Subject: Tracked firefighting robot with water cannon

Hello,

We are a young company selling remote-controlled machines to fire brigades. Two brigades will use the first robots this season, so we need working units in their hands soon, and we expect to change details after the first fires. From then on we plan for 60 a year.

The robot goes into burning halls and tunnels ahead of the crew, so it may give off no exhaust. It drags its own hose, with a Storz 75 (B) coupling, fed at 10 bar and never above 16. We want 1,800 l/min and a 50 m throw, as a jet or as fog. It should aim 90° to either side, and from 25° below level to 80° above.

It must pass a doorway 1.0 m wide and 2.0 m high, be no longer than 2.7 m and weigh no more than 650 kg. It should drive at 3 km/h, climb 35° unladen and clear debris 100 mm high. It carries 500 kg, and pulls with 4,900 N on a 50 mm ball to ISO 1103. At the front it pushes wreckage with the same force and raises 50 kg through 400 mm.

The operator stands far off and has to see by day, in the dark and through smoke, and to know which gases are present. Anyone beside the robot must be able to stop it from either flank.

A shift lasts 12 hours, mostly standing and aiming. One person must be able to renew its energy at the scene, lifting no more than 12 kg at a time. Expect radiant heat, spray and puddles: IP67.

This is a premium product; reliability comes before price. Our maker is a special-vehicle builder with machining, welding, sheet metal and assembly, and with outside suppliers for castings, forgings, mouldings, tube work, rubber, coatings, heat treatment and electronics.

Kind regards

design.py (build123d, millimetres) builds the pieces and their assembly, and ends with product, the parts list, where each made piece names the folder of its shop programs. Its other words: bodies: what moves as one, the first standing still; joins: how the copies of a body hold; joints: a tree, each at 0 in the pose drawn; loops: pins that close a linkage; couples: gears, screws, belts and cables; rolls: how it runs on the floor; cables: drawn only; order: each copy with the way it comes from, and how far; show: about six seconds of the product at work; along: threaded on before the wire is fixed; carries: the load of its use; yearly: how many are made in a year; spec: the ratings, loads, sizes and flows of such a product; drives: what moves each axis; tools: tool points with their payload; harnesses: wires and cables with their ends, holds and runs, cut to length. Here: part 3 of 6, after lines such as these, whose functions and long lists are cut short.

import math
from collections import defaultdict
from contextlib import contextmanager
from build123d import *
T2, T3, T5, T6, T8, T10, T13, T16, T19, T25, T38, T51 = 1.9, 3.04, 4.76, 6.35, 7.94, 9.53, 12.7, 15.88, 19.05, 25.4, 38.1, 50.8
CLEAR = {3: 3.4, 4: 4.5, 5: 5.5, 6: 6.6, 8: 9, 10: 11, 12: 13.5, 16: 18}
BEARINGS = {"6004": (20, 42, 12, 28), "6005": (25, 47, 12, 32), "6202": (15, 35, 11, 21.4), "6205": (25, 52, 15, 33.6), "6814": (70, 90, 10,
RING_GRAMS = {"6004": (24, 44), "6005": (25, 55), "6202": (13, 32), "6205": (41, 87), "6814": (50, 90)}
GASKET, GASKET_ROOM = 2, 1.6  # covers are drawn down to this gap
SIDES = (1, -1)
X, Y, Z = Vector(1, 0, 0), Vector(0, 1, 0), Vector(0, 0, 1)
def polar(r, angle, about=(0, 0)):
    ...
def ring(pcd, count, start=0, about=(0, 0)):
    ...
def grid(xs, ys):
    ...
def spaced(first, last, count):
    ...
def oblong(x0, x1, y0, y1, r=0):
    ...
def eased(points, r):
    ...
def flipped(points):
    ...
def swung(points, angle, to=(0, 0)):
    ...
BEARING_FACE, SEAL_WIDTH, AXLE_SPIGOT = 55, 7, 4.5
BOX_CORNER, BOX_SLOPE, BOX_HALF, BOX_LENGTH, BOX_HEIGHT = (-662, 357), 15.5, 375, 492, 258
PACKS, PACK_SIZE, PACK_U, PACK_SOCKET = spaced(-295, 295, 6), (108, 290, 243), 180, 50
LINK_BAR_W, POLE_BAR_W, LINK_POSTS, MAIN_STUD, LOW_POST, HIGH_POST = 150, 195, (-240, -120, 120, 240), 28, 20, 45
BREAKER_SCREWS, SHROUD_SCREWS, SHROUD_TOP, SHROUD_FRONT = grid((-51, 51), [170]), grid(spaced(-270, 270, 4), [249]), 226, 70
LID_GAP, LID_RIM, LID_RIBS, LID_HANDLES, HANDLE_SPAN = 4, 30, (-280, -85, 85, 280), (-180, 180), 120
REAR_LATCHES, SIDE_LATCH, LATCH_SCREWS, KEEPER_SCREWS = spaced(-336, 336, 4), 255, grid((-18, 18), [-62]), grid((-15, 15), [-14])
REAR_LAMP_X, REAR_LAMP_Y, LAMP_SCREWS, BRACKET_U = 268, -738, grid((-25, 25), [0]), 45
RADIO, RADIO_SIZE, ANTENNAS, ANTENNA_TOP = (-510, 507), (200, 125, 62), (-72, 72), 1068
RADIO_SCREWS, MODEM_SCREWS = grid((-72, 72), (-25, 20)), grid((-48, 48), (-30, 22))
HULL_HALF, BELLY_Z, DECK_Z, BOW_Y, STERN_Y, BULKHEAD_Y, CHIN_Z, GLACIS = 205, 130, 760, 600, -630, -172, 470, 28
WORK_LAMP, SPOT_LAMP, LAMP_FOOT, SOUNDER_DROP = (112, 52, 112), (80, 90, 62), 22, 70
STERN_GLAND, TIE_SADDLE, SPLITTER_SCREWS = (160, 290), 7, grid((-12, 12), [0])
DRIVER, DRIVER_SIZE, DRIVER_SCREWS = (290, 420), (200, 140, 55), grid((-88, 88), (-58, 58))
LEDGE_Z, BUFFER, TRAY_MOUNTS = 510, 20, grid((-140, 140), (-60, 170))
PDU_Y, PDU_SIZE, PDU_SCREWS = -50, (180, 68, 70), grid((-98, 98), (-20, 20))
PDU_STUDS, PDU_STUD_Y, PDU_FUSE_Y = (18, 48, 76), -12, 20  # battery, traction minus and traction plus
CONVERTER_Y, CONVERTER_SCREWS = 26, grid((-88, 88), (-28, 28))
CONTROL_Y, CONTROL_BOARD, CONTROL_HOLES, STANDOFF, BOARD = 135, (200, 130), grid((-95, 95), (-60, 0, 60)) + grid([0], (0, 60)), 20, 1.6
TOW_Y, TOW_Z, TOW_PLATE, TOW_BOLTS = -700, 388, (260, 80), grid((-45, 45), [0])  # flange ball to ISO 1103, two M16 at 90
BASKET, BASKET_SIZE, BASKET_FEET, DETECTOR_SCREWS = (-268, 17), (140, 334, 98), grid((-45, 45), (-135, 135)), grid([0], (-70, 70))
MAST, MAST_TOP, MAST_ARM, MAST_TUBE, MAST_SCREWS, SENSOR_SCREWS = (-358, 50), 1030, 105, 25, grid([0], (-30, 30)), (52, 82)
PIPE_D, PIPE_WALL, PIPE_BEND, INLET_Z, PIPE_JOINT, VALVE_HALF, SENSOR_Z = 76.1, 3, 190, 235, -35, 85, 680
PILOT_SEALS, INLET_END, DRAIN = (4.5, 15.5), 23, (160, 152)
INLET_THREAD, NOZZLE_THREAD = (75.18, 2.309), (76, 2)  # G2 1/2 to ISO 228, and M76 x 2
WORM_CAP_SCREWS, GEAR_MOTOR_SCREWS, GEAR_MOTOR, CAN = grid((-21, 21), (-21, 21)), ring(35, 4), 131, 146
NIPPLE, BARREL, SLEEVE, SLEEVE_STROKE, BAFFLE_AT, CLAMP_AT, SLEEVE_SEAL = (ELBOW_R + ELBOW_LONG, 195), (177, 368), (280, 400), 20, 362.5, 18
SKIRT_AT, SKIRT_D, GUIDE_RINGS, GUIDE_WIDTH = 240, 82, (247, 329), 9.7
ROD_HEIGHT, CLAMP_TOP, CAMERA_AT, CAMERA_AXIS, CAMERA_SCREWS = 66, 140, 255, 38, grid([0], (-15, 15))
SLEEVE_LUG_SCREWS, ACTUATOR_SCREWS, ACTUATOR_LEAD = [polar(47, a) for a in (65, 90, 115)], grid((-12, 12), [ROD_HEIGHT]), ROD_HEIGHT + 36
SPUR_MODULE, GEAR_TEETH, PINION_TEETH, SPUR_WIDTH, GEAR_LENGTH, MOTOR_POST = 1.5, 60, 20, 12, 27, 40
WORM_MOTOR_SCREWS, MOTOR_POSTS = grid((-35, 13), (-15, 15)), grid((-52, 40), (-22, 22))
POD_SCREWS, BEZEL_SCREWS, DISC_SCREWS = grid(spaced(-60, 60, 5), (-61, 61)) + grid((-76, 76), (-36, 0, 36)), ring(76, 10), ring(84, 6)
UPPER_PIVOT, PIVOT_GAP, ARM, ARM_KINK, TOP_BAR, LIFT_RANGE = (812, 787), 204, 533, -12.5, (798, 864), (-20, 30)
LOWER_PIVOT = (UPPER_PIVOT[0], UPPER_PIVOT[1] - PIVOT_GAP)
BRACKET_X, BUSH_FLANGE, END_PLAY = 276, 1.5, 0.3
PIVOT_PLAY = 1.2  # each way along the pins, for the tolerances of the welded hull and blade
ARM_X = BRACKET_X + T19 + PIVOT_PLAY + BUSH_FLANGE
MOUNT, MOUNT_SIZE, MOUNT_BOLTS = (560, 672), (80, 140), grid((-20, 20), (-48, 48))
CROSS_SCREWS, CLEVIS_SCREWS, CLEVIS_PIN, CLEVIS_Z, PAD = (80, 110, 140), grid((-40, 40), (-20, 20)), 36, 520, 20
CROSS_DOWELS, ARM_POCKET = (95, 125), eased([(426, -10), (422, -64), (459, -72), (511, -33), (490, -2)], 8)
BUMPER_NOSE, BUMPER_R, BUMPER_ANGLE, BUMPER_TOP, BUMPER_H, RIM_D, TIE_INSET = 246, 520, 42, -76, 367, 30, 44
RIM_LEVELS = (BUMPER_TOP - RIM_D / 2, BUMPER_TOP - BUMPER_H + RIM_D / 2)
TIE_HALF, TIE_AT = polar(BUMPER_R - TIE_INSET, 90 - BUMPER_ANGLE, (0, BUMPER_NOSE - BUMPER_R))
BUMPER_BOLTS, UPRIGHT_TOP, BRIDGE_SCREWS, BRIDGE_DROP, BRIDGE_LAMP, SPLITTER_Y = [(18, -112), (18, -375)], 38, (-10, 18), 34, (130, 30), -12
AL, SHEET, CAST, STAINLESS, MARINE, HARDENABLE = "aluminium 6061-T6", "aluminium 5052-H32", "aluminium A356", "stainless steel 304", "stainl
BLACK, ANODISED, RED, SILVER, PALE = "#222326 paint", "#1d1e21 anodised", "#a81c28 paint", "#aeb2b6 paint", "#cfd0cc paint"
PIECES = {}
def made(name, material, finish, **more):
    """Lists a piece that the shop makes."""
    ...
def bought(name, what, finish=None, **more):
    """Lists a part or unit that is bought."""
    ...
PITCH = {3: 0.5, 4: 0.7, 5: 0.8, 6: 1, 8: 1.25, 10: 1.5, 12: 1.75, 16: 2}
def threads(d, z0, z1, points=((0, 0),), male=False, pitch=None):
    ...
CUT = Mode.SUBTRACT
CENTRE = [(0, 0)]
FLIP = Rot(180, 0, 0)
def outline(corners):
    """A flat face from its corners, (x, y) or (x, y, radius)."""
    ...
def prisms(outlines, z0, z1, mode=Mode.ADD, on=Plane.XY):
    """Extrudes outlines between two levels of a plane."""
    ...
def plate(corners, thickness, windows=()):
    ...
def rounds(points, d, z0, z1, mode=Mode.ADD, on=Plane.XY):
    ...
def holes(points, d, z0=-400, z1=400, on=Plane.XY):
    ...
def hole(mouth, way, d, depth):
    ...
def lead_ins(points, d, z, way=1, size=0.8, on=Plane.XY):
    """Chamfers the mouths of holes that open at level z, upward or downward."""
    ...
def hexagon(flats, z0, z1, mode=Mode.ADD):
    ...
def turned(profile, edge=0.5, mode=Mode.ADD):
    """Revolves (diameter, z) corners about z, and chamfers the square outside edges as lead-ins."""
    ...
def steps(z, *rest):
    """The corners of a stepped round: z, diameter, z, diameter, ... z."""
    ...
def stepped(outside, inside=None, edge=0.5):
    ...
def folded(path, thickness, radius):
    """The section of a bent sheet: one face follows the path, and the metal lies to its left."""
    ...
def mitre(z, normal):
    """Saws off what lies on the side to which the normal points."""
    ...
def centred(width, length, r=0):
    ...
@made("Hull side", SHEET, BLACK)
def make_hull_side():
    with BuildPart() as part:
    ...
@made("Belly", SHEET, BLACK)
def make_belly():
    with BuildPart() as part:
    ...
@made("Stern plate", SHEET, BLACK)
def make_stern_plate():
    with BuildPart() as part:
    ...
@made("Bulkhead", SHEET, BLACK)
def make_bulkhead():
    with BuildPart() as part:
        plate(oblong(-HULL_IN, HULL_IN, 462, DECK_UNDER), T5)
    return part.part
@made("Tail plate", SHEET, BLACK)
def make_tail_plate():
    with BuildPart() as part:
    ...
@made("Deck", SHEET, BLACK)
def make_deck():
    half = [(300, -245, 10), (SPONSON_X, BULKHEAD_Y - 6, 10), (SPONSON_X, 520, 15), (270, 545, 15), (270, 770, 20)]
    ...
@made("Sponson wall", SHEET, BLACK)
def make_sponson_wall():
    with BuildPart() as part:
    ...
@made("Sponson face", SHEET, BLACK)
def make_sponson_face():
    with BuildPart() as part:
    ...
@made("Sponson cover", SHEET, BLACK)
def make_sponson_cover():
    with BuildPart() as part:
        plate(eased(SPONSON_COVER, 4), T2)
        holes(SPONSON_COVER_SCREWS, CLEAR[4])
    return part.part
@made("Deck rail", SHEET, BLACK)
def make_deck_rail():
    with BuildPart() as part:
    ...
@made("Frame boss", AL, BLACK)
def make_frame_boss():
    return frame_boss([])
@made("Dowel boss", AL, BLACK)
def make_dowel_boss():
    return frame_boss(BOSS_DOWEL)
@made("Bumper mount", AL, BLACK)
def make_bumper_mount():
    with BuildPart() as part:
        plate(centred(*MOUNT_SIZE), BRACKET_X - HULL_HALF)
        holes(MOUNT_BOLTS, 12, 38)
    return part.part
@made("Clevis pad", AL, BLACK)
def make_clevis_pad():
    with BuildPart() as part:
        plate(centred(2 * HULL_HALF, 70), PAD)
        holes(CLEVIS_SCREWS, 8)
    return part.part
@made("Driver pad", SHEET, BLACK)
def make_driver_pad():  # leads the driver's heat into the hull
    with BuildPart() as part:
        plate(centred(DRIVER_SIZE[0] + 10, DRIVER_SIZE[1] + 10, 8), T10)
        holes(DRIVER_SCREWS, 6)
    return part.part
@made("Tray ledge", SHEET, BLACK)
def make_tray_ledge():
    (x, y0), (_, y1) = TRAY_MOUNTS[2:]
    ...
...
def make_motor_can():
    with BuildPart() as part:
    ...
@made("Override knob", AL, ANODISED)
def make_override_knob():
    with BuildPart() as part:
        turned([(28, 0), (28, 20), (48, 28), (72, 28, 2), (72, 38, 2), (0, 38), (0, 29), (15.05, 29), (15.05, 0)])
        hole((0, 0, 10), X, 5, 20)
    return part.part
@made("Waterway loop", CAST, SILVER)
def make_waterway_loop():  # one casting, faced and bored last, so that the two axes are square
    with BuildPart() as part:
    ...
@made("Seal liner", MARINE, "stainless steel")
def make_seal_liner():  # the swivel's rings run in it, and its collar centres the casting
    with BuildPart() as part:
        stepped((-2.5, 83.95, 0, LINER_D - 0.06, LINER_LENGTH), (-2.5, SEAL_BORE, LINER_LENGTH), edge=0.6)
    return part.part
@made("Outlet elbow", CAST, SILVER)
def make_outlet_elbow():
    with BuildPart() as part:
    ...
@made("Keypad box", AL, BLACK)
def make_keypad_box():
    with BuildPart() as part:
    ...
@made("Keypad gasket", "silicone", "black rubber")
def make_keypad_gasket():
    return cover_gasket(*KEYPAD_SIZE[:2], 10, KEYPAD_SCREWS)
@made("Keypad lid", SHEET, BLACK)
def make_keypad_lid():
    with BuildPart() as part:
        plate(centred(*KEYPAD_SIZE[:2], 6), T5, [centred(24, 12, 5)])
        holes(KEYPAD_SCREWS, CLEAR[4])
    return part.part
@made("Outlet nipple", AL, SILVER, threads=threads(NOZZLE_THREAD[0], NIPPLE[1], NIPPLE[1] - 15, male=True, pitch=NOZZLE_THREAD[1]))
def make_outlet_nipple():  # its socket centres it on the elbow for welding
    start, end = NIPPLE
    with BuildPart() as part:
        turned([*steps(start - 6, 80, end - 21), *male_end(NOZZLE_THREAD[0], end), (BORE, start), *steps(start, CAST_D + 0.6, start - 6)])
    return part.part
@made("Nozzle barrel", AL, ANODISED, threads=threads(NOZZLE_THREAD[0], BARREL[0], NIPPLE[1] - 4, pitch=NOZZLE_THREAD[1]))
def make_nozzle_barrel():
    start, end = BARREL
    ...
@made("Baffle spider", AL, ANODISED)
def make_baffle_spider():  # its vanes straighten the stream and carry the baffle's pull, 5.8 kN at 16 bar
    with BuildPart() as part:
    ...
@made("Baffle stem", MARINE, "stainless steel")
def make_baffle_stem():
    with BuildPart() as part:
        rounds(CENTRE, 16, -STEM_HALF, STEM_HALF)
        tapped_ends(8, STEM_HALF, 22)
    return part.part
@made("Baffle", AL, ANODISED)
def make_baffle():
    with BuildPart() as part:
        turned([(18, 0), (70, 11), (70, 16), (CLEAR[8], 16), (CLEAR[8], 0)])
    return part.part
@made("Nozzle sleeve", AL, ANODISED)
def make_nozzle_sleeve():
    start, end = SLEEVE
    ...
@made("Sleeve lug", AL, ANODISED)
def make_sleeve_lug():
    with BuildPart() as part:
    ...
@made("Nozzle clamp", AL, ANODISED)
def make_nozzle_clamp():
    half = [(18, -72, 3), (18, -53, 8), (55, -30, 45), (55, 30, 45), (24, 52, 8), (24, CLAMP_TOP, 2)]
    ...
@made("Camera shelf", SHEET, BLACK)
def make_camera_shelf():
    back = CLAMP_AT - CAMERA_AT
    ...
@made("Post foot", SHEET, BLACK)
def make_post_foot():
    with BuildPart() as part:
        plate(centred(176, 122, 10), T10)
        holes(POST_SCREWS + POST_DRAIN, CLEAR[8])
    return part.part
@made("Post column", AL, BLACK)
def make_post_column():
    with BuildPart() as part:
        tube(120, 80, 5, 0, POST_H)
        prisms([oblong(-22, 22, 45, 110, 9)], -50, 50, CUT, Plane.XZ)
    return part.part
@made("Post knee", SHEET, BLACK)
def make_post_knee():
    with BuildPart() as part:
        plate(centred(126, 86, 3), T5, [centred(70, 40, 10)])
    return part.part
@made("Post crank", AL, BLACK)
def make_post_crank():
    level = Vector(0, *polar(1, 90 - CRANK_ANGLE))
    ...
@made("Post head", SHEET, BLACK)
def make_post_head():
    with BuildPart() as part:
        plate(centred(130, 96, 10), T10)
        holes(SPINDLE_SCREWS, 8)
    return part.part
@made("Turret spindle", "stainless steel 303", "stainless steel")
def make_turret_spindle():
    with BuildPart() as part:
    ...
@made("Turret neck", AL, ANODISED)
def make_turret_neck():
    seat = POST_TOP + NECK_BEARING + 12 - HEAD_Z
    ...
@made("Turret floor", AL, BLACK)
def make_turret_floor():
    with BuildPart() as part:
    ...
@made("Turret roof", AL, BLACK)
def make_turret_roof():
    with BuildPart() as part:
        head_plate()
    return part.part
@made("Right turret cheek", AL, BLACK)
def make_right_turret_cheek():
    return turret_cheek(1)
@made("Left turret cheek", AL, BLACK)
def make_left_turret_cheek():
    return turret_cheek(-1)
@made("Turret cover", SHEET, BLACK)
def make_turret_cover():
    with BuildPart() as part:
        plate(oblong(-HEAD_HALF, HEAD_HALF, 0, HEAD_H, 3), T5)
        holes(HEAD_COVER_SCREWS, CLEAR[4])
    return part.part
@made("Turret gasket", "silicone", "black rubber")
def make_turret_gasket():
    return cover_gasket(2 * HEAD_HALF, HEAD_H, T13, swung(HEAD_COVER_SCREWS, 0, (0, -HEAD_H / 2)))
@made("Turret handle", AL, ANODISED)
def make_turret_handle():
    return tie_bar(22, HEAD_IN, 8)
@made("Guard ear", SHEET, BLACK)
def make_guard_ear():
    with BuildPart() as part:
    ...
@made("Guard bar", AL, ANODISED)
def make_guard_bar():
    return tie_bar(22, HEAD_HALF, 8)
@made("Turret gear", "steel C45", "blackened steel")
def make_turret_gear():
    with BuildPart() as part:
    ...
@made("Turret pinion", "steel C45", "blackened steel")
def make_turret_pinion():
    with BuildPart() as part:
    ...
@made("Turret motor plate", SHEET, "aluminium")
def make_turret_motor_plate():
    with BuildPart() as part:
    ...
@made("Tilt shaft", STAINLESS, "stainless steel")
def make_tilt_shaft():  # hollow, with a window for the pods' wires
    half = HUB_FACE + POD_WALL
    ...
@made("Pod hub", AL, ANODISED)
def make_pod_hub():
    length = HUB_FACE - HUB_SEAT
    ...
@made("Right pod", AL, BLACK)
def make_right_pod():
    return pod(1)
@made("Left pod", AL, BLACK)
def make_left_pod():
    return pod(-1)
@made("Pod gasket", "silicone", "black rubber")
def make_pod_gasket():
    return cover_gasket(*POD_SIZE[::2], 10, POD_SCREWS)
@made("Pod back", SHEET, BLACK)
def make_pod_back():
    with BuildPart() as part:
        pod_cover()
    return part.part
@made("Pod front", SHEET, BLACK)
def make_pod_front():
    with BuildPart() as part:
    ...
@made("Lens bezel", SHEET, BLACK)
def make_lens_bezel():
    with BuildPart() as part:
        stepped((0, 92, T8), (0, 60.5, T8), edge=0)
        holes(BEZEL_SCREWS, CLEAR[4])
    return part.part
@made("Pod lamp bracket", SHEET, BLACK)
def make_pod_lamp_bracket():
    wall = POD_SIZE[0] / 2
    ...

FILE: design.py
# ---------------------------------------------------------------- Bumper

@made("Bumper bracket", AL, BLACK)
def make_bumper_bracket():
    y, low, high = UPPER_PIVOT[0], LOWER_PIVOT[1] - 30, TOP_BAR[1] + 26
    with BuildPart() as part:
        plate([(520, 602, 8), (640, 602, 60), (y - 25, low, 25), (y + 30, low, 25), (y + 30, 810, 60), (TOP_BAR[0] + 24, high, 24), (TOP_BAR[0] - 26, high, 24), (y - 50, 744, 15), (520, 744, 8)], T19,
              [eased([(690, 718), (785, 718), (785, 612), (690, 630)], 18), eased([(612, 718), (668, 718), (668, 634), (612, 634)], 14)])
        holes([UPPER_PIVOT, LOWER_PIVOT], 20)
        holes([TOP_BAR], CLEAR[10])
        holes(swung(MOUNT_BOLTS, 0, MOUNT), CLEAR[12])
    return part.part


@made("Top bar", AL, BLACK)
def make_top_bar():
    with BuildPart() as part:
        rounds(CENTRE, 32, -BRACKET_X, BRACKET_X)
        tapped_ends(10, BRACKET_X, 25)
    return part.part


def along_arm(points):
    return swung(points, ARM_KINK, (ARM / 2, 0))


@made("Bumper arm", AL, BLACK)
def make_bumper_arm():
    half = [(70, 86, 45), (-28, 16, 27), (-28, -28, 27), (40, -28, 30), (88, -4, 60)]
    windows = [[(-200, -22), (-150, -22), (-135, 24), (-185, 24)], [(-136, -24), (-78, -24), (-92, 24), (-120, 24)],
               [(-63, -24), (-30, -24), (-15, 24), (-77, 24)], [(-15, -24), (52, -24), (38, 24), (0, 24)]]
    with BuildPart() as part:
        plate(half + swung(half, 180, (ARM, 0)), T25, [along_arm(eased(w, 10)) for w in windows])
        holes([(0, 0), (ARM, 0)], 28)
        for z, way in ((T25, 1), (0, -1)):
            prisms([ARM_POCKET], z - 4, z + 4, CUT)
            lead_ins([(0, 0), (ARM, 0)], 28, z, way)
        holes(along_arm(grid(CROSS_DOWELS, [0])), 6.03)
        holes(along_arm(grid(CROSS_SCREWS, [0])), CLEAR[8])
    return part.part


@made("Cross plate", AL, BLACK)
def make_cross_plate():
    with BuildPart() as part:
        plate(oblong(-ARM_X, ARM_X, -10, 165), T25, [oblong(x - 95, x + 95, y - 13, y + 13, 12) for x, y in grid((-165, 165), spaced(18, 138, 4))])
        holes(swung(CLEVIS_SCREWS, 0, (0, CROSS_SCREWS[1])), 8)
        for s in SIDES:
            holes(grid(CROSS_SCREWS, [T25 / 2]), 8, s * (ARM_X - 22), s * ARM_X, Plane.YZ)
            holes(grid(CROSS_DOWELS, [T25 / 2]), 5.98, s * (ARM_X - 13), s * ARM_X, Plane.YZ)
    return part.part


PIN_JOURNAL = T25 + 2 * (BUSH_FLANGE + PIVOT_PLAY)


@made("Pivot pin", "alloy steel 42CrMo4", "zinc steel")
def make_pivot_pin():
    with BuildPart() as part:
        stepped((0.5 - T19, 19.96, 0, 24.95, PIN_JOURNAL, 35, PIN_JOURNAL + 4))
        holes(CENTRE, 8, -T19, -2)
    return part.part


@made("Carrier upright", AL, BLACK)
def make_carrier_upright():
    with BuildPart() as part:
        plate([(-30, -400, 20), (38, -400, 10), (38, UPRIGHT_TOP, 6), (-30, UPRIGHT_TOP, 6)], T19)
        holes([(0, 0), (0, -PIVOT_GAP)], 20)
        holes(grid([4], (-62, -152, -265, -325)), 38)
        holes(BUMPER_BOLTS, 12)
        for x in BRIDGE_SCREWS:
            hole((x, UPRIGHT_TOP, T19 / 2), -Y, 8, 22)
    return part.part


BRIDGE_Z = UPRIGHT_TOP - BRIDGE_DROP + T5


@made("Lamp bridge", SHEET, BLACK)
def make_lamp_bridge():
    half = [(190, UPRIGHT_TOP - BRIDGE_DROP), (190 + BRIDGE_DROP, UPRIGHT_TOP), (BRACKET_X + T19 + PIVOT_PLAY, UPRIGHT_TOP)]
    lamp = swung(LAMP_SCREWS, 0, BRIDGE_LAMP)
    with BuildPart() as part:
        prisms([folded(flipped(half) + half, T5, 8)], -62, 30, on=Plane.XZ)
        prisms([swung(centred(CLEAR[8] + 2 * PIVOT_PLAY, CLEAR[8], CLEAR[8] / 2), 0, p) for p in grid((-BRACKET_X - T19 / 2, BRACKET_X + T19 / 2), BRIDGE_SCREWS)], 0, 2 * UPRIGHT_TOP, CUT)
        holes(lamp + flipped(lamp), CLEAR[6])
        holes(swung(CAMERA_SCREWS, 0, (0, BRIDGE_LAMP[1])), CLEAR[5])
        holes(swung(SPLITTER_SCREWS, 0, (0, SPLITTER_Y)), 4.8)
    return part.part


@made("Clevis", AL, ANODISED)
def make_clevis():
    with BuildPart() as part:
        plate(centred(100, 60), 12)
        prisms([oblong(x - 6, x + 6, -22, 22, 2) for x in (-21.5, 21.5)], 12, T51)
        holes([(0, CLEVIS_PIN)], 12.1, on=Plane.YZ)
        holes(CLEVIS_SCREWS, CLEAR[8])
    return part.part


def round_the_bumper(section, mode=Mode.ADD):
    revolve(Rot(0, 0, 90 - BUMPER_ANGLE) * (Plane.XZ * section), Axis.Z, 2 * BUMPER_ANGLE, mode=mode)


SKIN_H = BUMPER_H - 2 * RIM_D


@made("Bumper skin", SHEET, PALE)
def make_bumper_skin():
    with BuildPart() as part:
        round_the_bumper(outline(oblong(BUMPER_R - T5 / 2, BUMPER_R + T5 / 2, 0, SKIN_H)))
    return part.part


@made("Bumper rim", AL, PALE)
def make_bumper_rim():
    with BuildPart() as part:
        for d, mode in ((RIM_D, Mode.ADD), (RIM_D - 6, CUT)):
            round_the_bumper(Pos(BUMPER_R, 0) * Face(Wire.make_circle(d / 2)), mode)
    return part.part


@made("Bumper tie", AL, PALE)
def make_bumper_tie():
    lean, along = polar(1, 90 + BUMPER_ANGLE)
    with BuildPart() as part:
        stepped((-TIE_HALF - RIM_D, RIM_D, TIE_HALF + RIM_D), (-TIE_HALF - RIM_D, RIM_D - 6, TIE_HALF + RIM_D), edge=0)
        for s in SIDES:
            mitre(s * TIE_HALF, (lean, 0, s * along))
    return part.part


@made("Bumper end", SHEET, PALE)
def make_bumper_end():
    with BuildPart() as part:
        plate(oblong(-TIE_INSET - 26, 18, BUMPER_TOP - BUMPER_H - 2, BUMPER_TOP + 2, 14), T5)
        holes(grid((0, -TIE_INSET), RIM_LEVELS), RIM_D - 8)  # the tubes stay open
    return part.part


@made("Bumper rib", AL, PALE)
def make_bumper_rib():
    with BuildPart() as part:
        plate(centred(6, 12), SKIN_H)
    return part.part


@made("Bumper lug", SHEET, PALE)
def make_bumper_lug():
    top, bottom = RIM_LEVELS[0] + 26, RIM_LEVELS[1] - 26
    with BuildPart() as part:
        plate(eased([(0, top), (0, -135), (36, -165), (36, -320), (0, -350), (0, -400), (34, bottom), (TIE_AT + 28, bottom), (TIE_AT + 28, top)], 12), T10)
        holes(grid([TIE_AT], RIM_LEVELS), RIM_D + 0.4)
        holes(BUMPER_BOLTS, CLEAR[12])
    return part.part


@made("Lifting plate", SHEET, PALE)
def make_lifting_plate():  # sits astride the top rim, and takes a shackle
    with BuildPart() as part:
        plate([(-30, 0, 4), (10, 0), (10, 60, 14), (-30, 60, 14)], T10)
        holes(CENTRE, RIM_D + 0.4)
        holes([(-10, 40)], 18)
    return part.part


# ---------------------------------------------------------------- Standard parts

SCREW_KINDS = {"Cap screw": "ISO4762", "Button screw": "ISO7380", "Countersunk screw": "ISO10642", "Hex bolt": "ISO4017", "Set screw": "ISO4026"}
CAP_HEADS = {3: (5.5, 2.5), 4: (7, 3), 5: (8.5, 4), 6: (10, 5), 8: (13, 6), 10: (16, 8), 12: (18, 10)}
BUTTON_HEADS = {3: (5.7, 2), 4: (7.6, 2.5), 5: (9.5, 3), 6: (10.5, 4), 8: (14, 5), 10: (17.5, 6)}


def make_screw(kind, d, length):
    shank = [(0, -length), (d - 0.8, -length), (d, 0.4 - length)]
    with BuildPart() as part:
        if kind == "Cap screw":
            head, key = CAP_HEADS[d]
            turned([*shank, (d, 0), *steps(0, head, d), (0, d)], edge=0)
            hexagon(key, 0.45 * d, d, CUT)
        elif kind == "Button screw":
            head, key = BUTTON_HEADS[d]
            turned([*shank, (d, 0), *steps(0, head, 0.08 * d), (0.85 * head, 0.3 * d), (0.46 * head, 0.55 * d), (0, 0.55 * d)], edge=0)
            hexagon(key, 0.2 * d, d, CUT)
        elif kind == "Countersunk screw":
            turned([*shank, (d, -0.62 * d), (2.24 * d, 0), (0, 0)], edge=0)
            hexagon(BUTTON_HEADS[d][1], -0.4 * d, 0, CUT)
        elif kind == "Hex bolt":
            turned([*shank, (d, 0), (0, 0)], edge=0)
            hexagon(1.5 * d, 0, 0.625 * d)
        else:
            turned([*shank, (d, 0), (0, 0)], edge=0)
            hexagon(d / 2, -d / 2, 0, CUT)
    return part.part

for size, (bore, outside, width, _) in BEARINGS.items():
    kind = "thin section bearing, four-point contact, 14 kN" if size == "6814" else f"deep groove ball bearing {size}, clearance C3"
    for half, grams in zip(("inner", "outer"), RING_GRAMS[size]):
        PIECES[f"Bearing {size} {half}"] = {"bought": f"{kind}, {bore} x {outside} x {width}, 2RS sealed, stainless", "finish": "steel", "grams": grams}


def make_bearing_inner(size):
    bore, _, width, land = BEARINGS[size]
    with BuildPart() as part:
        stepped((0, land, width / 2 - 2, land - 3, width / 2 + 2, land, width), (0, bore, width), edge=0.4)
    return part.part


def make_bearing_outer(size):
    _, d, width, land = BEARINGS[size]
    with BuildPart() as part:
        stepped((0, d, width), (0, d - 7, 0.5, land + 0.6, width / 2 - 1.95, land - 2.9, width / 2 + 1.95, land + 0.6, width - 0.5, d - 7, width), edge=0.4)
    return part.part


@bought("Tension nut", "ISO4032 M16")
def make_tension_nut():
    with BuildPart() as part:
        hexagon(24, 0, 14.8)
        holes(CENTRE, 16)
    return part.part


@bought("Tension washer", "ISO7089 M16", "stainless steel")
def make_tension_washer():
    return pipe(30, 17, 3)


@bought("Lock nut", "ISO7040 M10")
def make_lock_nut():
    with BuildPart() as part:
        hexagon(16, 0, 8.4)
        turned([(0, 8.4), (15, 8.4), (15, 10.3), (12.8, 11.4), (0, 11.4)], edge=0)
        holes(CENTRE, 10)
    return part.part


@bought("Tension stud", "ROD M16x250")
def make_tension_stud():
    with BuildPart() as part:
        stepped((-250, 16, 0))
    return part.part


@bought("Large washer", "washer ISO 7094 M8, 9 x 28 x 3, A2", "stainless steel", material=STAINLESS)
def make_large_washer():
    return pipe(28, 9, 3)


@bought("Clevis bolt", "shoulder screw ISO 7379 12 x 55, M10, 12.9, zinc flake", "zinc steel", material="alloy steel 42CrMo4", threads=threads(10, -55, -71, male=True))
def make_clevis_bolt():
    with BuildPart() as part:
        stepped((-71, 10, -55, 11.98, 0, 18, 9))
        hexagon(6, 4, 9, CUT)
    return part.part


@bought("Key", "parallel key DIN 6885 A 6 x 6 x 20", "steel", material="steel C45")
def make_key():
    with BuildPart() as part:
        prisms([centred(6, 20, 3)], -3.5, 2.5, on=Plane.YZ)
    return part.part


def flanged_bush(bore):
    with BuildPart() as part:
        stepped((-10, bore + 3.06, 0, bore + 10, BUSH_FLANGE), (-10, bore + 0.06, BUSH_FLANGE), edge=0.3)
    return part.part


@bought("Flanged bush", "flanged plain bearing bush 20 x 23 x 11.5, bronze with PTFE lining", "bronze", material="phosphor bronze")
def make_flanged_bush():
    return flanged_bush(20)


@bought("Pivot bush", "flanged plain bearing bush 25 x 28 x 11.5, bronze with PTFE lining", "bronze", material="phosphor bronze")
def make_pivot_bush():
    return flanged_bush(25)


@bought("Circlip", "circlip DIN 471 70 x 2.5, stainless", "stainless steel", material="stainless spring steel 301", flexible=True)
def make_circlip():
    with BuildPart() as part:
        stepped((0, 80, 2.5), (0, 67.1, 2.5), edge=0)
        prisms([oblong(30, 42, -3, 3)], 0, 3, CUT)
    return part.part


LIP_SEALS = {"Shaft seal": (25, 40, SEAL_WIDTH), "Roller seal": (28, 42, SEAL_WIDTH), "Idler seal": (32, 52, SEAL_WIDTH), "Spindle seal": (30, 47, SEAL_WIDTH),
             "Worm seal": (15, 26, SEAL_WIDTH), "Hub seal": (35, 42, 4)}
for seal_name, (bore, outside, width) in LIP_SEALS.items():
    PIECES[seal_name] = {"bought": f"radial shaft seal {bore} x {outside} x {width}, NBR", "finish": "black rubber", "material": "rubber NBR"}


def make_lip_seal(name):  # as fitted, without its oversize
    bore, outside, width = LIP_SEALS[name]
    return pipe(outside, bore, width)


def make_dowel(d, length):
    with BuildPart() as part:
        stepped((0, d, length), edge=d / 10)
    return part.part


def o_ring(bore, cord):
    with BuildPart() as part:
        Torus((bore + cord) / 2, cord / 2)
    return part.part


@bought("Swivel seal", "ORING 63x3")
def make_swivel_seal():
    return o_ring(63, 3)


@bought("Sleeve seal", "ORING 71x3")
def make_sleeve_seal():
    return o_ring(71, 3)


@bought("Flange seal", "ORING 85x3")
def make_flange_seal():
    return o_ring(85, 3)


@bought("Guide ring", "split piston guide ring 76 x 73 x 9.7, filled PTFE", "#8a6a48 plastic", grams=10, flexible=True)
def make_guide_ring():
    with BuildPart() as part:
        stepped((-GUIDE_WIDTH / 2, 75.94, GUIDE_WIDTH / 2), (-GUIDE_WIDTH / 2, 73, GUIDE_WIDTH / 2), edge=0)
        prisms([oblong(30, 42, -1.5, 1.5)], -GUIDE_WIDTH, GUIDE_WIDTH, CUT)
    return part.part


# Thread: spanner size, height, and the bore of the seal as tightened
GLANDS = {12: (14, 19, 5), 16: (18, 21, 7.6), 20: (22, 23, 8.8), 25: (27, 25, 11.6)}
for size in GLANDS:
    PIECES[f"Cable gland M{size}"] = {"bought": f"brass cable gland M{size} x 1.5, IP68, nickel-plated", "finish": "chrome", "material": "brass C360",
                                      "threads": threads(size, 0, -7, male=True, pitch=1.5)}


def make_cable_gland(size):
    flats, height, bore = GLANDS[size]
    with BuildPart() as part:
        turned([*steps(-7, size, height - 2), (size - 3, height), *steps(height, bore, height - 8, size - 4, -7)], edge=0)
        for z0, z1 in ((0, 4), (height - 12, height - 4)):
            extrude(Plane.XY.offset(z0) * (outline(ring(flats / math.cos(math.pi / 6), 6)) - Face(Wire.make_circle(size / 2 - 1))), z1 - z0, dir=Z)
    return part.part


@bought("Breather", "pressure equalising vent plug M12 x 1.5, IP67", "black plastic", material="PA6", threads=threads(12, 0, -7, male=True, pitch=1.5))
def make_breather():
    with BuildPart() as part:
        rounds(CENTRE, 12, -7, 0)
        hexagon(17, 0, 7)
    return part.part


def standoff(d, flats, length):
    with BuildPart() as part:
        hexagon(flats, 0, length)
        rounds(CENTRE, d, -2 * d, 0)
        holes(CENTRE, d, length - 10)
    return part.part


@bought("Board standoff", "hexagon standoff M3 x 20, male and female", "stainless steel", material=STAINLESS, threads=threads(3, 0, -6, male=True) + threads(3, STANDOFF, STANDOFF - 9))
def make_board_standoff():
    return standoff(3, 5.5, STANDOFF)


@bought("Motor post", "hexagon standoff M4 x 40, male and female", "stainless steel", material=STAINLESS, threads=threads(4, 0, -8, male=True) + threads(4, MOTOR_POST, MOTOR_POST - 9))
def make_motor_post():
    return standoff(4, 7, MOTOR_POST)


def stud_post(height):
    with BuildPart() as part:
        stepped((-9, 6, 0, 20, height))
        holes(CENTRE, 6, height - 11)
    return part.part


def stud_threads(height):
    return threads(6, 0, -9, male=True) + threads(6, height, height - 10)


@bought("Rubber mount", "rubber-metal mount 20 x 20, M6 stud and socket", "black rubber", grams=18, threads=stud_threads(BUFFER))
def make_rubber_mount():
    return stud_post(BUFFER)


@bought("Low insulator", "busbar standoff insulator 20 x 20, M6", "red plastic", material="bakelite", threads=stud_threads(LOW_POST))
def make_low_insulator():
    return stud_post(LOW_POST)


@bought("High insulator", "busbar standoff insulator 20 x 45, M6", "red plastic", material="bakelite", threads=stud_threads(HIGH_POST))
def make_high_insulator():
    return stud_post(HIGH_POST)


@bought("Tie mount", "cable tie mount 24 x 24 for adhesive bonding", "black plastic", material="PA6")
def make_tie_mount():
    with BuildPart() as part:
        plate(centred(24, 24, 3), 2)
        plate(centred(14, 10), TIE_SADDLE)
        prisms([centred(6, 10)], 2, 4.5, CUT)
    return part.part


@bought("Lashing socket", "flanged threaded insert M16, socket 10, A2", "stainless steel", material=STAINLESS, threads=threads(16, 0, -9, male=True))
def make_lashing_socket():
    with BuildPart() as part:
        stepped((-9, 16, 0, 28, 4))
        hexagon(10, -9, 4, CUT)
    return part.part


# ---------------------------------------------------------------- Bought units

@bought("Battery pack", "lithium-ion battery pack 25.9 V 46 Ah with BMS, thermistor, 60 A fuse and SB50 socket", "dark grey plastic", grams=9800)
def make_battery_pack():
    width, length, height = PACK_SIZE
    with BuildPart() as part:
        plate(centred(width, length, 8), height)
        chamfer(part.faces().sort_by(Axis.Z)[0].edges(), 3)
        prisms([centred(70, 120, 10)], height - 35, height, CUT)
        prisms([centred(20, 130)], height - 12, height)
        prisms([oblong(-20, 20, length / 2 - 1, length / 2 + 6)], PACK_SOCKET - 11, PACK_SOCKET + 11)
    return part.part


@bought("Motor driver", "brushless motor controller 48 V, 100 A, 200 A peak, CAN, safe torque off, brake output, with supply and motor leads", "aluminium", grams=2100)
def make_motor_driver():
    with BuildPart() as part:
        plate(centred(*DRIVER_SIZE[:2], 6), 8)
        plate(centred(DRIVER_SIZE[0], 98, 4), DRIVER_SIZE[2])
        holes(DRIVER_SCREWS, 7)
    return part.part


@bought("Power distribution unit", "power distribution unit 48 V with 200 A contactor, 24 V coil, precharge, M8 studs, fuses 2 x 100 A and 15 A on top", "black plastic", grams=1900)
def make_power_distribution_unit():  # under the hatch
    width, depth, height = PDU_SIZE
    with BuildPart() as part:
        plate(centred(width + 30, depth, 5), 6)
        plate(centred(width, depth, 5), height)
        rounds([(s * x, PDU_STUD_Y) for s, x in grid(SIDES, PDU_STUDS)], 8, height, height + 14)
        prisms([swung(centred(38, 16, 3), 0, (x, PDU_FUSE_Y)) for x in (-42, 0, 42)], height, height + 10)
        holes(PDU_SCREWS, CLEAR[5])
    return part.part


@bought("Converter", "DC-DC converter 48 V to 24 V, 600 W, with remote on input", "aluminium", grams=1200)
def make_converter():
    with BuildPart() as part:
        plate(centred(190, 72, 3), 4)
        plate(centred(160, 72, 2), 50)
        prisms([oblong(-70, 70, y - 2.5, y + 2.5) for y in spaced(-28, 28, 8)], 40, 50, CUT)
        holes(CONVERTER_SCREWS, 5)
    return part.part


@bought("Radio modem", "COFDM video and CAN radio module 24 V 12 W, two aerial ports, with lead", "aluminium", grams=260)
def make_radio_modem():
    with BuildPart() as part:
        plate(oblong(-54, 54, -36, 28, 3), 4)
        plate(oblong(-42, 42, -36, 28, 3), 40)
        holes(CENTRE, 30, 0, 25)
        holes(MODEM_SCREWS, 5)
    return part.part


ANTENNA_LENGTH = ANTENNA_TOP - RADIO[1] - RADIO_SIZE[1] / 2


@bought("Antenna", "glass-fibre rod antenna 2.4 GHz, 22 x 500, M16 stud", "#b5502c plastic", grams=260, threads=threads(16, 0, -10, male=True, pitch=1.5))
def make_antenna():
    with BuildPart() as part:
        stepped((-10, 16, 0, 26, 40, 22, ANTENNA_LENGTH), edge=1)
    return part.part


@bought("Stop button", "emergency stop button 22 mm, head 40, twist release, 2 NC, 24 V 6 A, IP67", "#e0202a plastic", grams=70, threads=threads(22, 0, -12, male=True, pitch=1.5))
def make_stop_button():
    with BuildPart() as part:
        turned([(0, -47), *steps(-47, 20, -12, 22, 0, 29.5, 11, 20, 18), (40, 18), (40, 33, 6), (0, 33)])
    return part.part


@bought("Main switch", "latching push-button switch 22 mm, flat, 60 V 2 A, IP67, with lead", "stainless steel", grams=40, threads=threads(22, 0, -12, male=True, pitch=1.5))
def make_main_switch():
    with BuildPart() as part:
        stepped((-36, 19, -12, 22, 0, 26, 2.5, 16, 3))
    return part.part


def lamp(size, foot):
    width, depth, height = size
    front = Plane((0, depth / 2, foot + height / 2), X, -Y)
    with BuildPart() as part:
        prisms([[(depth / 2, foot), (depth / 2, foot + height), (-depth / 2, foot + height, 24), (-depth / 2, foot, 8)]], -width / 2, width / 2, on=Plane.YZ)
        prisms([oblong(x - 2, x + 2, -depth, 8 - depth / 2) for s in SIDES for x in (s * 14, s * 23, s * 32)], foot, foot + height, CUT)  # cooling fins
        if foot:
            plate(centred(70, 28, 4), foot)
        prisms([centred(width - 20, height - 16)], 0, 4, CUT, front)
        holes(grille_screws(width, height), 3, 0, 8, front)
        holes(LAMP_SCREWS, 6, 0, 18)
    return part.part


def lamp_threads(size, foot):
    width, depth, height = size
    return threads(6, 0, 18, LAMP_SCREWS) + [{"male": False, "d": 3, "pitch": PITCH[3], "from": [x, depth / 2, foot + height / 2 + z], "to": [x, depth / 2 - 8, foot + height / 2 + z]}
                                             for x, z in grille_screws(width, height)]


def lamp_lens(size):
    with BuildPart() as part:
        prisms([centred(size[0] - 20, size[2] - 16)], -4, -0.5)
    return part.part


WORK_LIGHT, SPOT_LIGHT = "LED work lamp 24 V 27 W, IP67, 112 square", "LED spot lamp 24 V 10 W, IP67, 80 x 62"


@bought("Work lamp", WORK_LIGHT, BLACK, grams=620, threads=lamp_threads(WORK_LAMP, LAMP_FOOT))
def make_work_lamp():
    return lamp(WORK_LAMP, LAMP_FOOT)


@bought("Work lamp lens", WORK_LIGHT, "#e4e8ec plastic", grams=35)
def make_work_lamp_lens():
    return lamp_lens(WORK_LAMP)


@bought("Spot lamp", SPOT_LIGHT, BLACK, grams=380, threads=lamp_threads(SPOT_LAMP, 0))
def make_spot_lamp():
    return lamp(SPOT_LAMP, 0)


@bought("Spot lamp lens", SPOT_LIGHT, "#e4e8ec plastic", grams=12)
def make_spot_lamp_lens():
    return lamp_lens(SPOT_LAMP)


@bought("Sounder", "alarm sounder 24 V 3 W, 105 dB, IP67", "#c01e28 plastic", grams=300, threads=threads(6, 0, 14, LAMP_SCREWS))
def make_sounder():
    face = Plane((0, 0, SOUNDER_DROP), X, Y)
    with BuildPart() as part:
        plate(centred(70, 28, 4), 45)
        rounds(CENTRE, 90, -30, 45, on=face)
        fillet(part.edges().sort_by(Axis.Y)[-1], 8)
        for d in (66, 36):
            holes(CENTRE, d, 35, 45, face)
            rounds(CENTRE, d - 14, 35, 45, on=face)
        holes(LAMP_SCREWS, 6, 0, 14)
    return part.part


@bought("Bullet camera", "bullet camera 24 V 3 W, IP68, 54 x 120, M12 socket", BLACK, grams=480, threads=threads(5, 0, 10, CAMERA_SCREWS))
def make_bullet_camera():
    axis = Plane((0, 0, CAMERA_AXIS), X, Y)
    with BuildPart() as part:
        plate(centred(30, 52, 6), 22)
        rounds(CENTRE, 54, -55, 65, on=axis)
        chamfer(part.edges().sort_by(Axis.Y)[0], 6)
        holes(CENTRE, 44, 58, 65, axis)
        rounds(CENTRE, 24, 58, 61, on=axis)
        holes(CAMERA_SCREWS, 5, 0, 10)
    return part.part


@bought("Cable splitter", "potted cable splitter 24 V, one lead in and three out, IP68", "black plastic", grams=110, threads=threads(4, 0, 9, SPLITTER_SCREWS))
def make_cable_splitter():
    with BuildPart() as part:
        plate(centred(90, 32, 4), 28)
        holes(SPLITTER_SCREWS, 4, 0, 9)
    return part.part


def pod_camera(window):
    with BuildPart() as part:
        stepped((-60, 62, -10, 88, 0, 60, 14))
        holes(CENTRE, window, 10, 14)
        holes(BEZEL_SCREWS, 4, -10, 0)
    return part.part


@bought("Day camera", "zoom camera 24 V 5 W, RS-485, with sealed window and a loop-through for a lamp", "#1c2430 plastic", grams=450, threads=threads(4, 0, -10, BEZEL_SCREWS))
def make_day_camera():
    return pod_camera(50)


@bought("Thermal camera", "thermal camera 640 x 512, 24 V 4 W, RS-485, with germanium window and a loop-through for a lamp", "#4a4630 plastic", grams=420, threads=threads(4, 0, -10, BEZEL_SCREWS))
def make_thermal_camera():
    return pod_camera(42)


@bought("Gas detector", "multi-gas detector 24 V 5 W with CAN, IP67", "#d8d4c8 plastic", grams=1100, threads=threads(6, 0, 12, DETECTOR_SCREWS))
def make_gas_detector():
    with BuildPart() as part:
        plate(centred(110, 245, 12), 80)
        holes(DETECTOR_SCREWS, 6, 0, 12)
    return part.part


SENSOR_FEET = grid([x - sum(SENSOR_SCREWS) / 2 for x in SENSOR_SCREWS], [0])


@bought("Gas sensor head", "remote gas sensor head 24 V 1 W, with lead", BLACK, grams=350, threads=threads(6, 0, 12, SENSOR_FEET))
def make_gas_sensor_head():
    with BuildPart() as part:
        turned([(0, 0), (60, 0), (60, 58, 8), (0, 58)])
        holes(SENSOR_FEET, 6, 0, 12)
    return part.part

@bought("Hose coupling", "Storz 75 (B) fixed coupling, G2 1/2 female", "aluminium", material=AL, threads=threads(INLET_THREAD[0], INLET_END - 18, INLET_END - 4, pitch=INLET_THREAD[1]))
def make_hose_coupling():
    with BuildPart() as part:
        turned([*steps(INLET_END - 18, 88, 82, 126, 110), *steps(110, 62, INLET_END + GASKET_ROOM), *female_end(INLET_THREAD[0], INLET_END)], edge=1)
        prisms([oblong(s * 44.5, s * 56, -14, 14) for s in SIDES], 110, 122)
        prisms([swung(oblong(60, 67, -4, 4), 60 * k) for k in range(6)], 85, 107)
    return part.part


WATER_VALVE = "butterfly control valve DN65 PN16, 316, weld ends, with gear motor 24 V 20 W, 25 N m, CAN, encoder, shuts in 5 s without power"


@bought("Water valve", WATER_VALVE, "stainless steel", material=MARINE, grams=4200)
def make_water_valve():
    with BuildPart() as part:
        stepped((-VALVE_HALF, PIPE_D, -23, 110, 23, PIPE_D, VALVE_HALF), edge=0)
        rounds(CENTRE, 36, 0, 75, on=Plane.YZ)
        prisms([centred(80, 90, 10)], 75, 145, on=Plane.YZ)
        holes(CENTRE, PIPE_BORE)
        holes(CENTRE, 12.1, -45.1, 75.1, Plane.YZ)
    return part.part


@bought("Valve disc", WATER_VALVE, "stainless steel", grams=260)
def make_valve_disc():
    with BuildPart() as part:
        Sphere(PIPE_BORE / 2 - 0.05, rotation=(90, 0, 45))
        Box(PIPE_D, 6, PIPE_D, mode=Mode.INTERSECT)
        rounds(CENTRE, 12, -45, 75, on=Plane.YZ)
    return part.part


@bought("Pressure sensor", "pressure transmitter 0 to 16 bar, 24 V, 4 to 20 mA, G1/4, with lead", "stainless steel", grams=80, threads=threads(G_QUARTER, 0, -11, male=True, pitch=G_PITCH))
def make_pressure_sensor():
    with BuildPart() as part:
        stepped((-11, G_QUARTER, 0, 19, 45))
        hexagon(22, 0, 8)
    return part.part


@bought("Drain valve", "non-return drain plug M25 x 1.5, IP67", "black plastic", material="PA6", threads=threads(25, 0, -9, male=True, pitch=1.5))
def make_drain_valve():
    with BuildPart() as part:
        rounds(CENTRE, 25, -9, 16)
        hexagon(30, 0, 6)
        holes(CENTRE, 18, 4, 16)
        holes(CENTRE, 18, -9, 2)
    return part.part


@bought("Pipe clamp", "axially restrained pipe coupling clamp 76.1 x 95, 16 bar, EPDM sleeve", "stainless steel", grams=1350)
def make_pipe_clamp():
    with BuildPart() as part:
        stepped((-47.5, 100, 47.5), edge=3)
        rounds(grid([56], (-22, 22)), 18, -30, 30, on=Plane.YZ)
        holes(CENTRE, PIPE_D)
    return part.part


HITCH = "ball and pin hitch, ball 50 to ISO 1103, flange with two holes at 90"


@bought("Tow jaw", HITCH, BLACK, material="steel C45")
def make_tow_jaw():
    with BuildPart() as part:
        plate(centred(130, 76, 20), 22)
        for s in SIDES:
            prisms([[(-26, 22), (26, 22), (26, 96, 26), (-26, 96, 26)]], s * 20, s * 38, on=Plane.XZ)
        holes([(0, 70)], 25.1, on=Plane.XZ)
        holes(TOW_BOLTS, 17)
    return part.part


@bought("Tow ball", HITCH, "zinc steel", material="alloy steel 42CrMo4")
def make_tow_ball():
    with BuildPart() as part:
        turned([(0, -156), *steps(-156, 25, -62, 44, -54), (29, -40, 10), (29, -10), (0, -10)], edge=1.5)
        Sphere(25)
    return part.part


@bought("Ball cap", "soft cap for a 50 tow ball", "black rubber", material="rubber EPDM")
def make_ball_cap():
    with BuildPart() as part:
        turned([(56, -34), (56, 28, 14), (0, 28), (0, 25), (49.6, 25, 11), (49.6, -34)])
    return part.part


@bought("Lid handle", "bridge handle 120, M6", "black plastic", material="PA6-GF30", threads=threads(6, 0, 12, grid([0], (-HANDLE_SPAN / 2, HANDLE_SPAN / 2))))
def make_lid_handle():
    y = HANDLE_SPAN / 2
    with BuildPart() as part:
        prisms([[(y + 10, 0), (y + 4, 40, 14), (-y - 4, 40, 14), (-y - 10, 0), (8 - y, 0), (10 - y, 30, 8), (y - 10, 30, 8), (y - 8, 0)]], -10, 10, on=Plane.YZ)
        holes(grid([0], (-y, y)), 6, 0, 12)
    return part.part


LATCH, LATCH_PIN, LATCH_DRAW, KEEPER_LIP = "butterfly draw latch 50, stainless, self-locking cam", (-70, 11.5), 5, -12


@bought("Latch base", LATCH, "stainless steel", grams=35)
def make_latch_base():
    with BuildPart() as part:
        plate(oblong(-25, 25, -80, -44, 12), 3)
        prisms([oblong(s * 9.1, s * 11, -76, -64) for s in SIDES], 3, 16)
        holes(LATCH_SCREWS, CLEAR[4])
        holes([LATCH_PIN], 4.1, on=Plane.YZ)
    return part.part


@bought("Latch wing", LATCH, "stainless steel", grams=35)
def make_latch_wing():
    with BuildPart() as part:
        prisms([oblong(-9, 9, -74, -34)], 8, 17)
        rounds([(0, -55)], 27, 17, 19.5)
        rounds([LATCH_PIN], 4, -11, 11, on=Plane.YZ)
        prisms([oblong(-7.05, 7.05, -60, -30)], 12.55, 14.65, CUT)
    return part.part


@bought("Latch hook", LATCH, "stainless steel", grams=15)
def make_latch_hook():  # bears on the keeper in line with the pin, and its lip returns behind it
    y = KEEPER_LIP
    with BuildPart() as part:
        prisms([[(-60, 12.6), (y, 12.6), (y, 10.4), (y - 3.5, 10.4), (y - 3.5, 8.4), (y + 2, 8.4, 2), (y + 2, 14.6, 2), (-60, 14.6)]], -7, 7, on=Plane.YZ)
    return part.part


@bought("Latch keeper", "keeper plate with return lip for a butterfly draw latch 50, stainless", "stainless steel", material=STAINLESS)
def make_latch_keeper():
    rim, y = 1.5 + T3, KEEPER_LIP
    with BuildPart() as part:
        prisms([oblong(-20, 20, y - 8, y + 6, 3)], rim, rim + 2)
        prisms([[(y - 8, rim), (y - 8, 12.5, 2), (y, 12.5), (y, 10.5), (y - 6, 10.5), (y - 6, rim)]], -10, 10, on=Plane.YZ)
        holes(KEEPER_SCREWS, CLEAR[3])
    return part.part


@bought("Battery breaker", "battery isolator switch and circuit breaker, 175 A, 80 V DC, 10 kA, M8 terminals", "black plastic", grams=420,
        threads=threads(8, LOW_POST, LOW_POST - 14, grid((-MAIN_STUD, MAIN_STUD), [LINK_BAR_W])))
def make_battery_breaker():
    with BuildPart() as part:
        plate(oblong(-57, 57, LINK_BAR_W + 13, LINK_BAR_W + 27, 3), 4)
        plate(oblong(-44, 44, LINK_BAR_W - 14, SHROUD_TOP - 6, 3), LOW_POST)
        plate(oblong(-44, 44, LINK_BAR_W + 16, SHROUD_TOP - 6, 3), 36)
        prisms([oblong(-14, 14, SHROUD_TOP - 6, SHROUD_TOP + 14)], 20, 32)
        holes(grid((-MAIN_STUD, MAIN_STUD), [LINK_BAR_W]), 8, LOW_POST - 14)
        holes(BREAKER_SCREWS, CLEAR[4])
    return part.part


GEAR_MOTORS = {name: f"DC motor 24 V {rating} with planetary gearhead and multi-turn absolute encoder, shaft with two flats"
               for name, rating in (("Pan", "90 W, 200 rpm, 3.3 N m"), ("Tilt", "45 W, 110 rpm, 2.7 N m"))}
for axis_name, what in GEAR_MOTORS.items():
    PIECES[axis_name + " motor"] = {"bought": what, "finish": "steel", "grams": 680, "threads": threads(3, 0, -8, GEAR_MOTOR_SCREWS)}
    PIECES[axis_name + " motor shaft"] = {"bought": what, "finish": "steel", "grams": 10}


def make_gear_motor():
    with BuildPart() as part:
        stepped((-GEAR_MOTOR + 12, 41.8, -50, 42, 0, 25, 2.5))
        holes(CENTRE, 8.05, -12)
        holes(GEAR_MOTOR_SCREWS, 3, -8, 0)
    return part.part


def make_gear_motor_shaft():
    with BuildPart() as part:
        stepped((-11.9, 8, 17))
        prisms([oblong(s * 3, s * 5, -5, 5) for s in SIDES], 6, 17, CUT)
    return part.part


TURRET_MOTOR = "worm gear motor 24 V 10 rpm, 3.5 N m, 58 x 40, self-locking, multi-turn absolute encoder, shaft 8 x 26"


@bought("Turret motor", TURRET_MOTOR, "zinc steel", grams=370, threads=threads(4, 0, -8, WORM_MOTOR_SCREWS))
def make_turret_motor():
    with BuildPart() as part:
        prisms([oblong(-40, 18, -20, 20, 4)], -33, 0)
        rounds([(0, -16.5)], 31.5, -92, -40, on=Plane.YZ)
        rounds(CENTRE, 13, 0, 1)
        holes(CENTRE, 8.05, -20)
        holes(WORM_MOTOR_SCREWS, 4, -8, 0)
    return part.part


@bought("Turret motor shaft", TURRET_MOTOR, "steel", grams=20)
def make_turret_motor_shaft():
    with BuildPart() as part:
        stepped((-19.9, 7.98, 26))
        prisms([oblong(3, 5, -5, 5)], 4, 26, CUT)
    return part.part


SLEEVE_ACTUATOR, SLEEVE_ROD = "electric linear actuator 24 V, 1500 N, 5 mm/s, stroke 20, self-locking, potentiometer", SLEEVE[0] - T10 - CLAMP_AT - T19


@bought("Sleeve actuator", SLEEVE_ACTUATOR, BLACK, grams=520, threads=threads(5, 0, 12, ACTUATOR_SCREWS))
def make_sleeve_actuator():
    with BuildPart() as part:
        plate(oblong(-20, 20, ROD_HEIGHT - 14, ROD_HEIGHT + 28, 5), 45)
        plate(oblong(-26, 26, ROD_HEIGHT + 14, ROD_HEIGHT + 62, 14), 112)
        holes([(0, ROD_HEIGHT)], 12.1, 1, 45)
        holes(ACTUATOR_SCREWS, 5, 0, 12)
    return part.part


@bought("Sleeve actuator rod", SLEEVE_ACTUATOR, "stainless steel", grams=45, threads=threads(5, SLEEVE_ROD, SLEEVE_ROD - 13))
def make_sleeve_actuator_rod():
    with BuildPart() as part:
        stepped((1 + SLEEVE_STROKE, 12, SLEEVE_ROD))
        holes(CENTRE, 5, SLEEVE_ROD - 13)
    return part.part


# A push of 4900 N on the fully raised blade pulls the rod with 11 kN, less its weight
LIFT_ACTUATOR = "electric linear actuator 24 V, 6000 N, 18 kN static, 5 mm/s, stroke 160, self-locking, end switches, potentiometer"


@bought("Lift actuator", LIFT_ACTUATOR, "#d5d3c6 paint", grams=4600)
def make_lift_actuator():
    with BuildPart() as part:
        rounds(CENTRE, 32, -15, 15, on=Plane.YZ)
        plate(centred(30, 30), 40)
        prisms([oblong(-40, 40, -106, 36, 30)], 40, 105)
        prisms([centred(54, 54, 14)], 105, 410)
        rounds([(0, -68)], 66, 105, 235)
        holes(CENTRE, 30.1, 110, 410)
        holes(CENTRE, 12.1, on=Plane.YZ)
    return part.part


@bought("Lift actuator rod", LIFT_ACTUATOR, "stainless steel", grams=1000)
def make_lift_actuator_rod():
    with BuildPart() as part:
        stepped((-330, 30, 15), edge=2)
        holes(CENTRE, 12.1, on=Plane.YZ)
    return part.part


@bought("Sprinkler", "brass cooling spray nozzle with strainer on an elbow, G1/4, 8 l/min, nickel-plated", "chrome", material="brass C360", threads=threads(G_QUARTER, 0, -11, male=True, pitch=G_PITCH))
def make_sprinkler():
    with BuildPart() as part:
        rounds(CENTRE, G_QUARTER, -11, 0)
        hexagon(19, 0, 10)
        rounds(CENTRE, 18, 10, 36)
        rounds([(0, 26)], 15, 0, 110, on=Plane.YZ)
        for x0, x1 in ((30, 64), (88, 102)):
            prisms([ring(24, 6, 0, (0, 26))], x0, x1, on=Plane.YZ)
        holes(CENTRE, 6, -11, 28)
        holes([(0, 26)], 2.5, 0, 110, Plane.YZ)
    return part.part


@bought("Pressure gauge", "back entry pressure gauge 63 mm, 0 to 16 bar, G1/4", "white plastic", grams=130, threads=threads(G_QUARTER, 0, -11, male=True, pitch=G_PITCH))
def make_pressure_gauge():
    with BuildPart() as part:
        rounds(CENTRE, G_QUARTER, -11, 0)
        hexagon(14, 0, 8)
        stepped((8, 62, 35.5), edge=1.5)
        holes(CENTRE, 55, 33, 36)
    return part.part


@bought("Keypad", "membrane keypad, eight keys, resistor-coded, self-adhesive, IP67, with lead", "#d9dde2 plastic", grams=15)
def make_keypad():
    with BuildPart() as part:
        plate(centred(84, 134, 8), 1)
        rounds(grid((-26, 26), (28, 52)) + ring(48, 4, 0, (0, -22)), 16, 1, 1.6)
    return part.part


# ---------------------------------------------------------------- Places, in the order of assembly

PLACES, BODIES, JOINS, JOINTS, COUPLES, DRIVES, LOOPS, WHEELS = defaultdict(list), defaultdict(list, frame=[]), [], [], [], [], [], []
ORDER, ON_BODY, TAGS = [[]], ["frame"], {}
SIDE_NAMES = {1: "right", -1: "left"}
SELF_LOCKING = {"brake": True}  # these axes have no brake: their worm or screw holds them
# Where a wall of an enclosure has no gasket, its joints, flanges, glands and screws are bedded in sealant


def at(origin, z=Z, x=None):
    return Plane(origin=origin, x_dir=x, z_dir=z).location


def beside(x):
    """For a plate drawn in (y, z)."""
    return at((x, 0, 0), X, Y)


def on_side(s, x, thickness):
    return beside(x if s > 0 else -x - thickness)


def outward(s, x, place=(0, 0), toward=Y):
    return at((s * x, *place), X * s, toward)


def point(frame, *p):
    return [round(v, 3) for v in (frame * Pos(*p or (0, 0, 0))).position]


def heading(frame, way=Z):
    return [round(v, 7) for v in (frame * Pos(*way)).position - frame.position]


def listed(name, place, body=None):
    PLACES[name].append(place)
    copy = f"{name}-{len(PLACES[name])}"
    BODIES[body or ON_BODY[-1]].append(copy)
    return copy


def step(copies, way, travel, **more):
    ORDER[-1].append({"put": copies, **({"from": list(way), "travel": travel} if ORDER[-1] and "in_place" not in more else {}), **more})


def and_out(*moves):
    """The last step's way out goes on by these moves."""
    last = ORDER[-1][-1]
    last["path"] = [list(move) for move in (Vector(last["from"]) * last["travel"], *moves)]


def put(name, place, way=None, travel=80, body=None, tag=None, **words):
    """Fits one copy, along its own z unless a way is given. Words such as weld=[...] join it to copies that are there."""
    copy = listed(name, place, body)
    JOINS.extend([copy, other, kind] for kind in ("weld", "press", "glue", "clamp", "rests") for other in words.pop(kind, []))
    step([copy], way or heading(place), travel, **words)
    TAGS[tag or name] = copy, place
    return copy


def put_unit(parts, way, travel=80, tag=None):
    """Fits the parts of one bought unit: (name, place, body)."""
    copies = [listed(*part) for part in parts]
    step(copies, way, travel)
    TAGS[tag or parts[0][0]] = copies[0], parts[0][1]
    return copies


def put_each(name, frame, points, z=0, travel=40, turn=Location()):
    copies = [listed(name, frame * Pos(x, y, z) * turn) for x, y in points]
    step(copies, heading(frame * turn), travel)
    return copies


def screws(kind, d, length, frame, points=CENTRE, z=0, under=False, lock="thread lock"):
    """Screws whose heads bear at level z of a frame, driven from above or from under it."""
    name = f"{kind} M{d}x{length}"
    PIECES[name] = {"bought": f"{SCREW_KINDS[kind]} M{d}x{length} with {lock}", "finish": "stainless steel"}
    return put_each(name, frame, points, z, length + 2, FLIP if under else Location())


def screws_from_the_side(kind, d, length, frame, points, z, under=False):
    """Screws between two flanges, which are brought in sideways."""
    for p in points:
        screws(kind, d, length, frame, [p], z, under)
        and_out(heading(frame, (*p, 0)))


CAP, BUTTON, SUNK, HEX, GRUB = SCREW_KINDS


def set_screw(frame, way, z, radius):
    screws(GRUB, 5, 10, frame * at((0, 0, z), way), z=radius + 10)


def dowels(d, length, frame, points, z, piece, travel=15, hard=False):
    name = f"Dowel {d}x{length}"
    PIECES[name] = {"bought": f"ISO2338 {d}x{length}", "finish": "stainless steel"}
    if hard:
        PIECES[name].update(bought=f"hardened dowel pin ISO 8734 {d} x {length}, stainless C1, 460 to 560 HV", material=HARDENABLE)
    JOINS.extend([copy, piece, "press"] for copy in put_each(name, frame, points, z, travel))


@contextmanager
def aside(name, way, travel=150):
    """What is built on the bench and then fitted as one."""
    ORDER.append([])
    yield
    group = {"group": name, "steps": ORDER.pop()}
    step(["@" + name], way, travel)
    ORDER[-1].insert(-1, group)


@contextmanager
def moving(body):
    ON_BODY.append(body)
    yield
    ON_BODY.pop()


def joint(name, on, frame, moves=None, kind="hinge", **more):
    """A joint along the z of a frame; gives the body that it moves."""
    JOINTS.append({"name": name, "type": kind, "on": on, "moves": moves or name, "at": point(frame), "axis": heading(frame), **more})
    return moves or name


def bearing(size, frame, z, inner, outer, side=1, travel=60):
    place = frame * Pos(0, 0, z)
    return put_unit([(f"Bearing {size} inner", place, inner), (f"Bearing {size} outer", place, outer)], heading(frame, Z * side), travel)


def seat(rings, shaft, housing):
    JOINS.extend([[rings[0], shaft, "press"], [rings[1], housing, "press"]])


def gland(size, place, tag):
    put(f"Cable gland M{size}", place, travel=9, tag=tag)


def tie_mount(place, piece, name):
    put("Tie mount", place, travel=10, tag=name + " tie", glue=[piece])


def bushes(name, frame, thickness, piece):
    for place in (frame * Pos(0, 0, thickness), frame * FLIP):
        put(name, place, travel=15, press=[piece])


def fit_lamp(name, place, wall, tag, way=None):
    (width, depth, height), foot = (WORK_LAMP, LAMP_FOOT) if name == "Work lamp" else (SPOT_LAMP, 0)
    front = place * at((0, depth / 2, foot + height / 2), Y, X)
    with aside(tag, way or heading(place)):
        put_unit([(name, place), (name + " lens", front)], Z, tag=tag)
        put(name + " grille", front)
        screws(BUTTON, 3, 8, front, grille_screws(width, height), T2)
    screws(BUTTON, 6, 20, place, LAMP_SCREWS, -wall, under=True)


def on_gasket(name, face, **way):
    """Lays a gasket on a face, and gives the place of its cover."""
    put(name, face, **way)
    return face * Pos(0, 0, GASKET_ROOM)


def fit_board(name, frame, points, tag):
    put_each("Board standoff", frame, points, travel=8)
    put(name, frame * Pos(0, 0, STANDOFF), tag=tag)
    screws(BUTTON, 3, 8, frame, points, STANDOFF + BOARD)


WORLD = Location()
BOX = Pos(0, *BOX_CORNER) * Rot(BOX_SLOPE, 0, 0)
STERN = at((0, STERN_Y + T10, 0), -Y, X)
BOW_PAD = at((0, BOW_Y, CLEVIS_Z), Y, X)
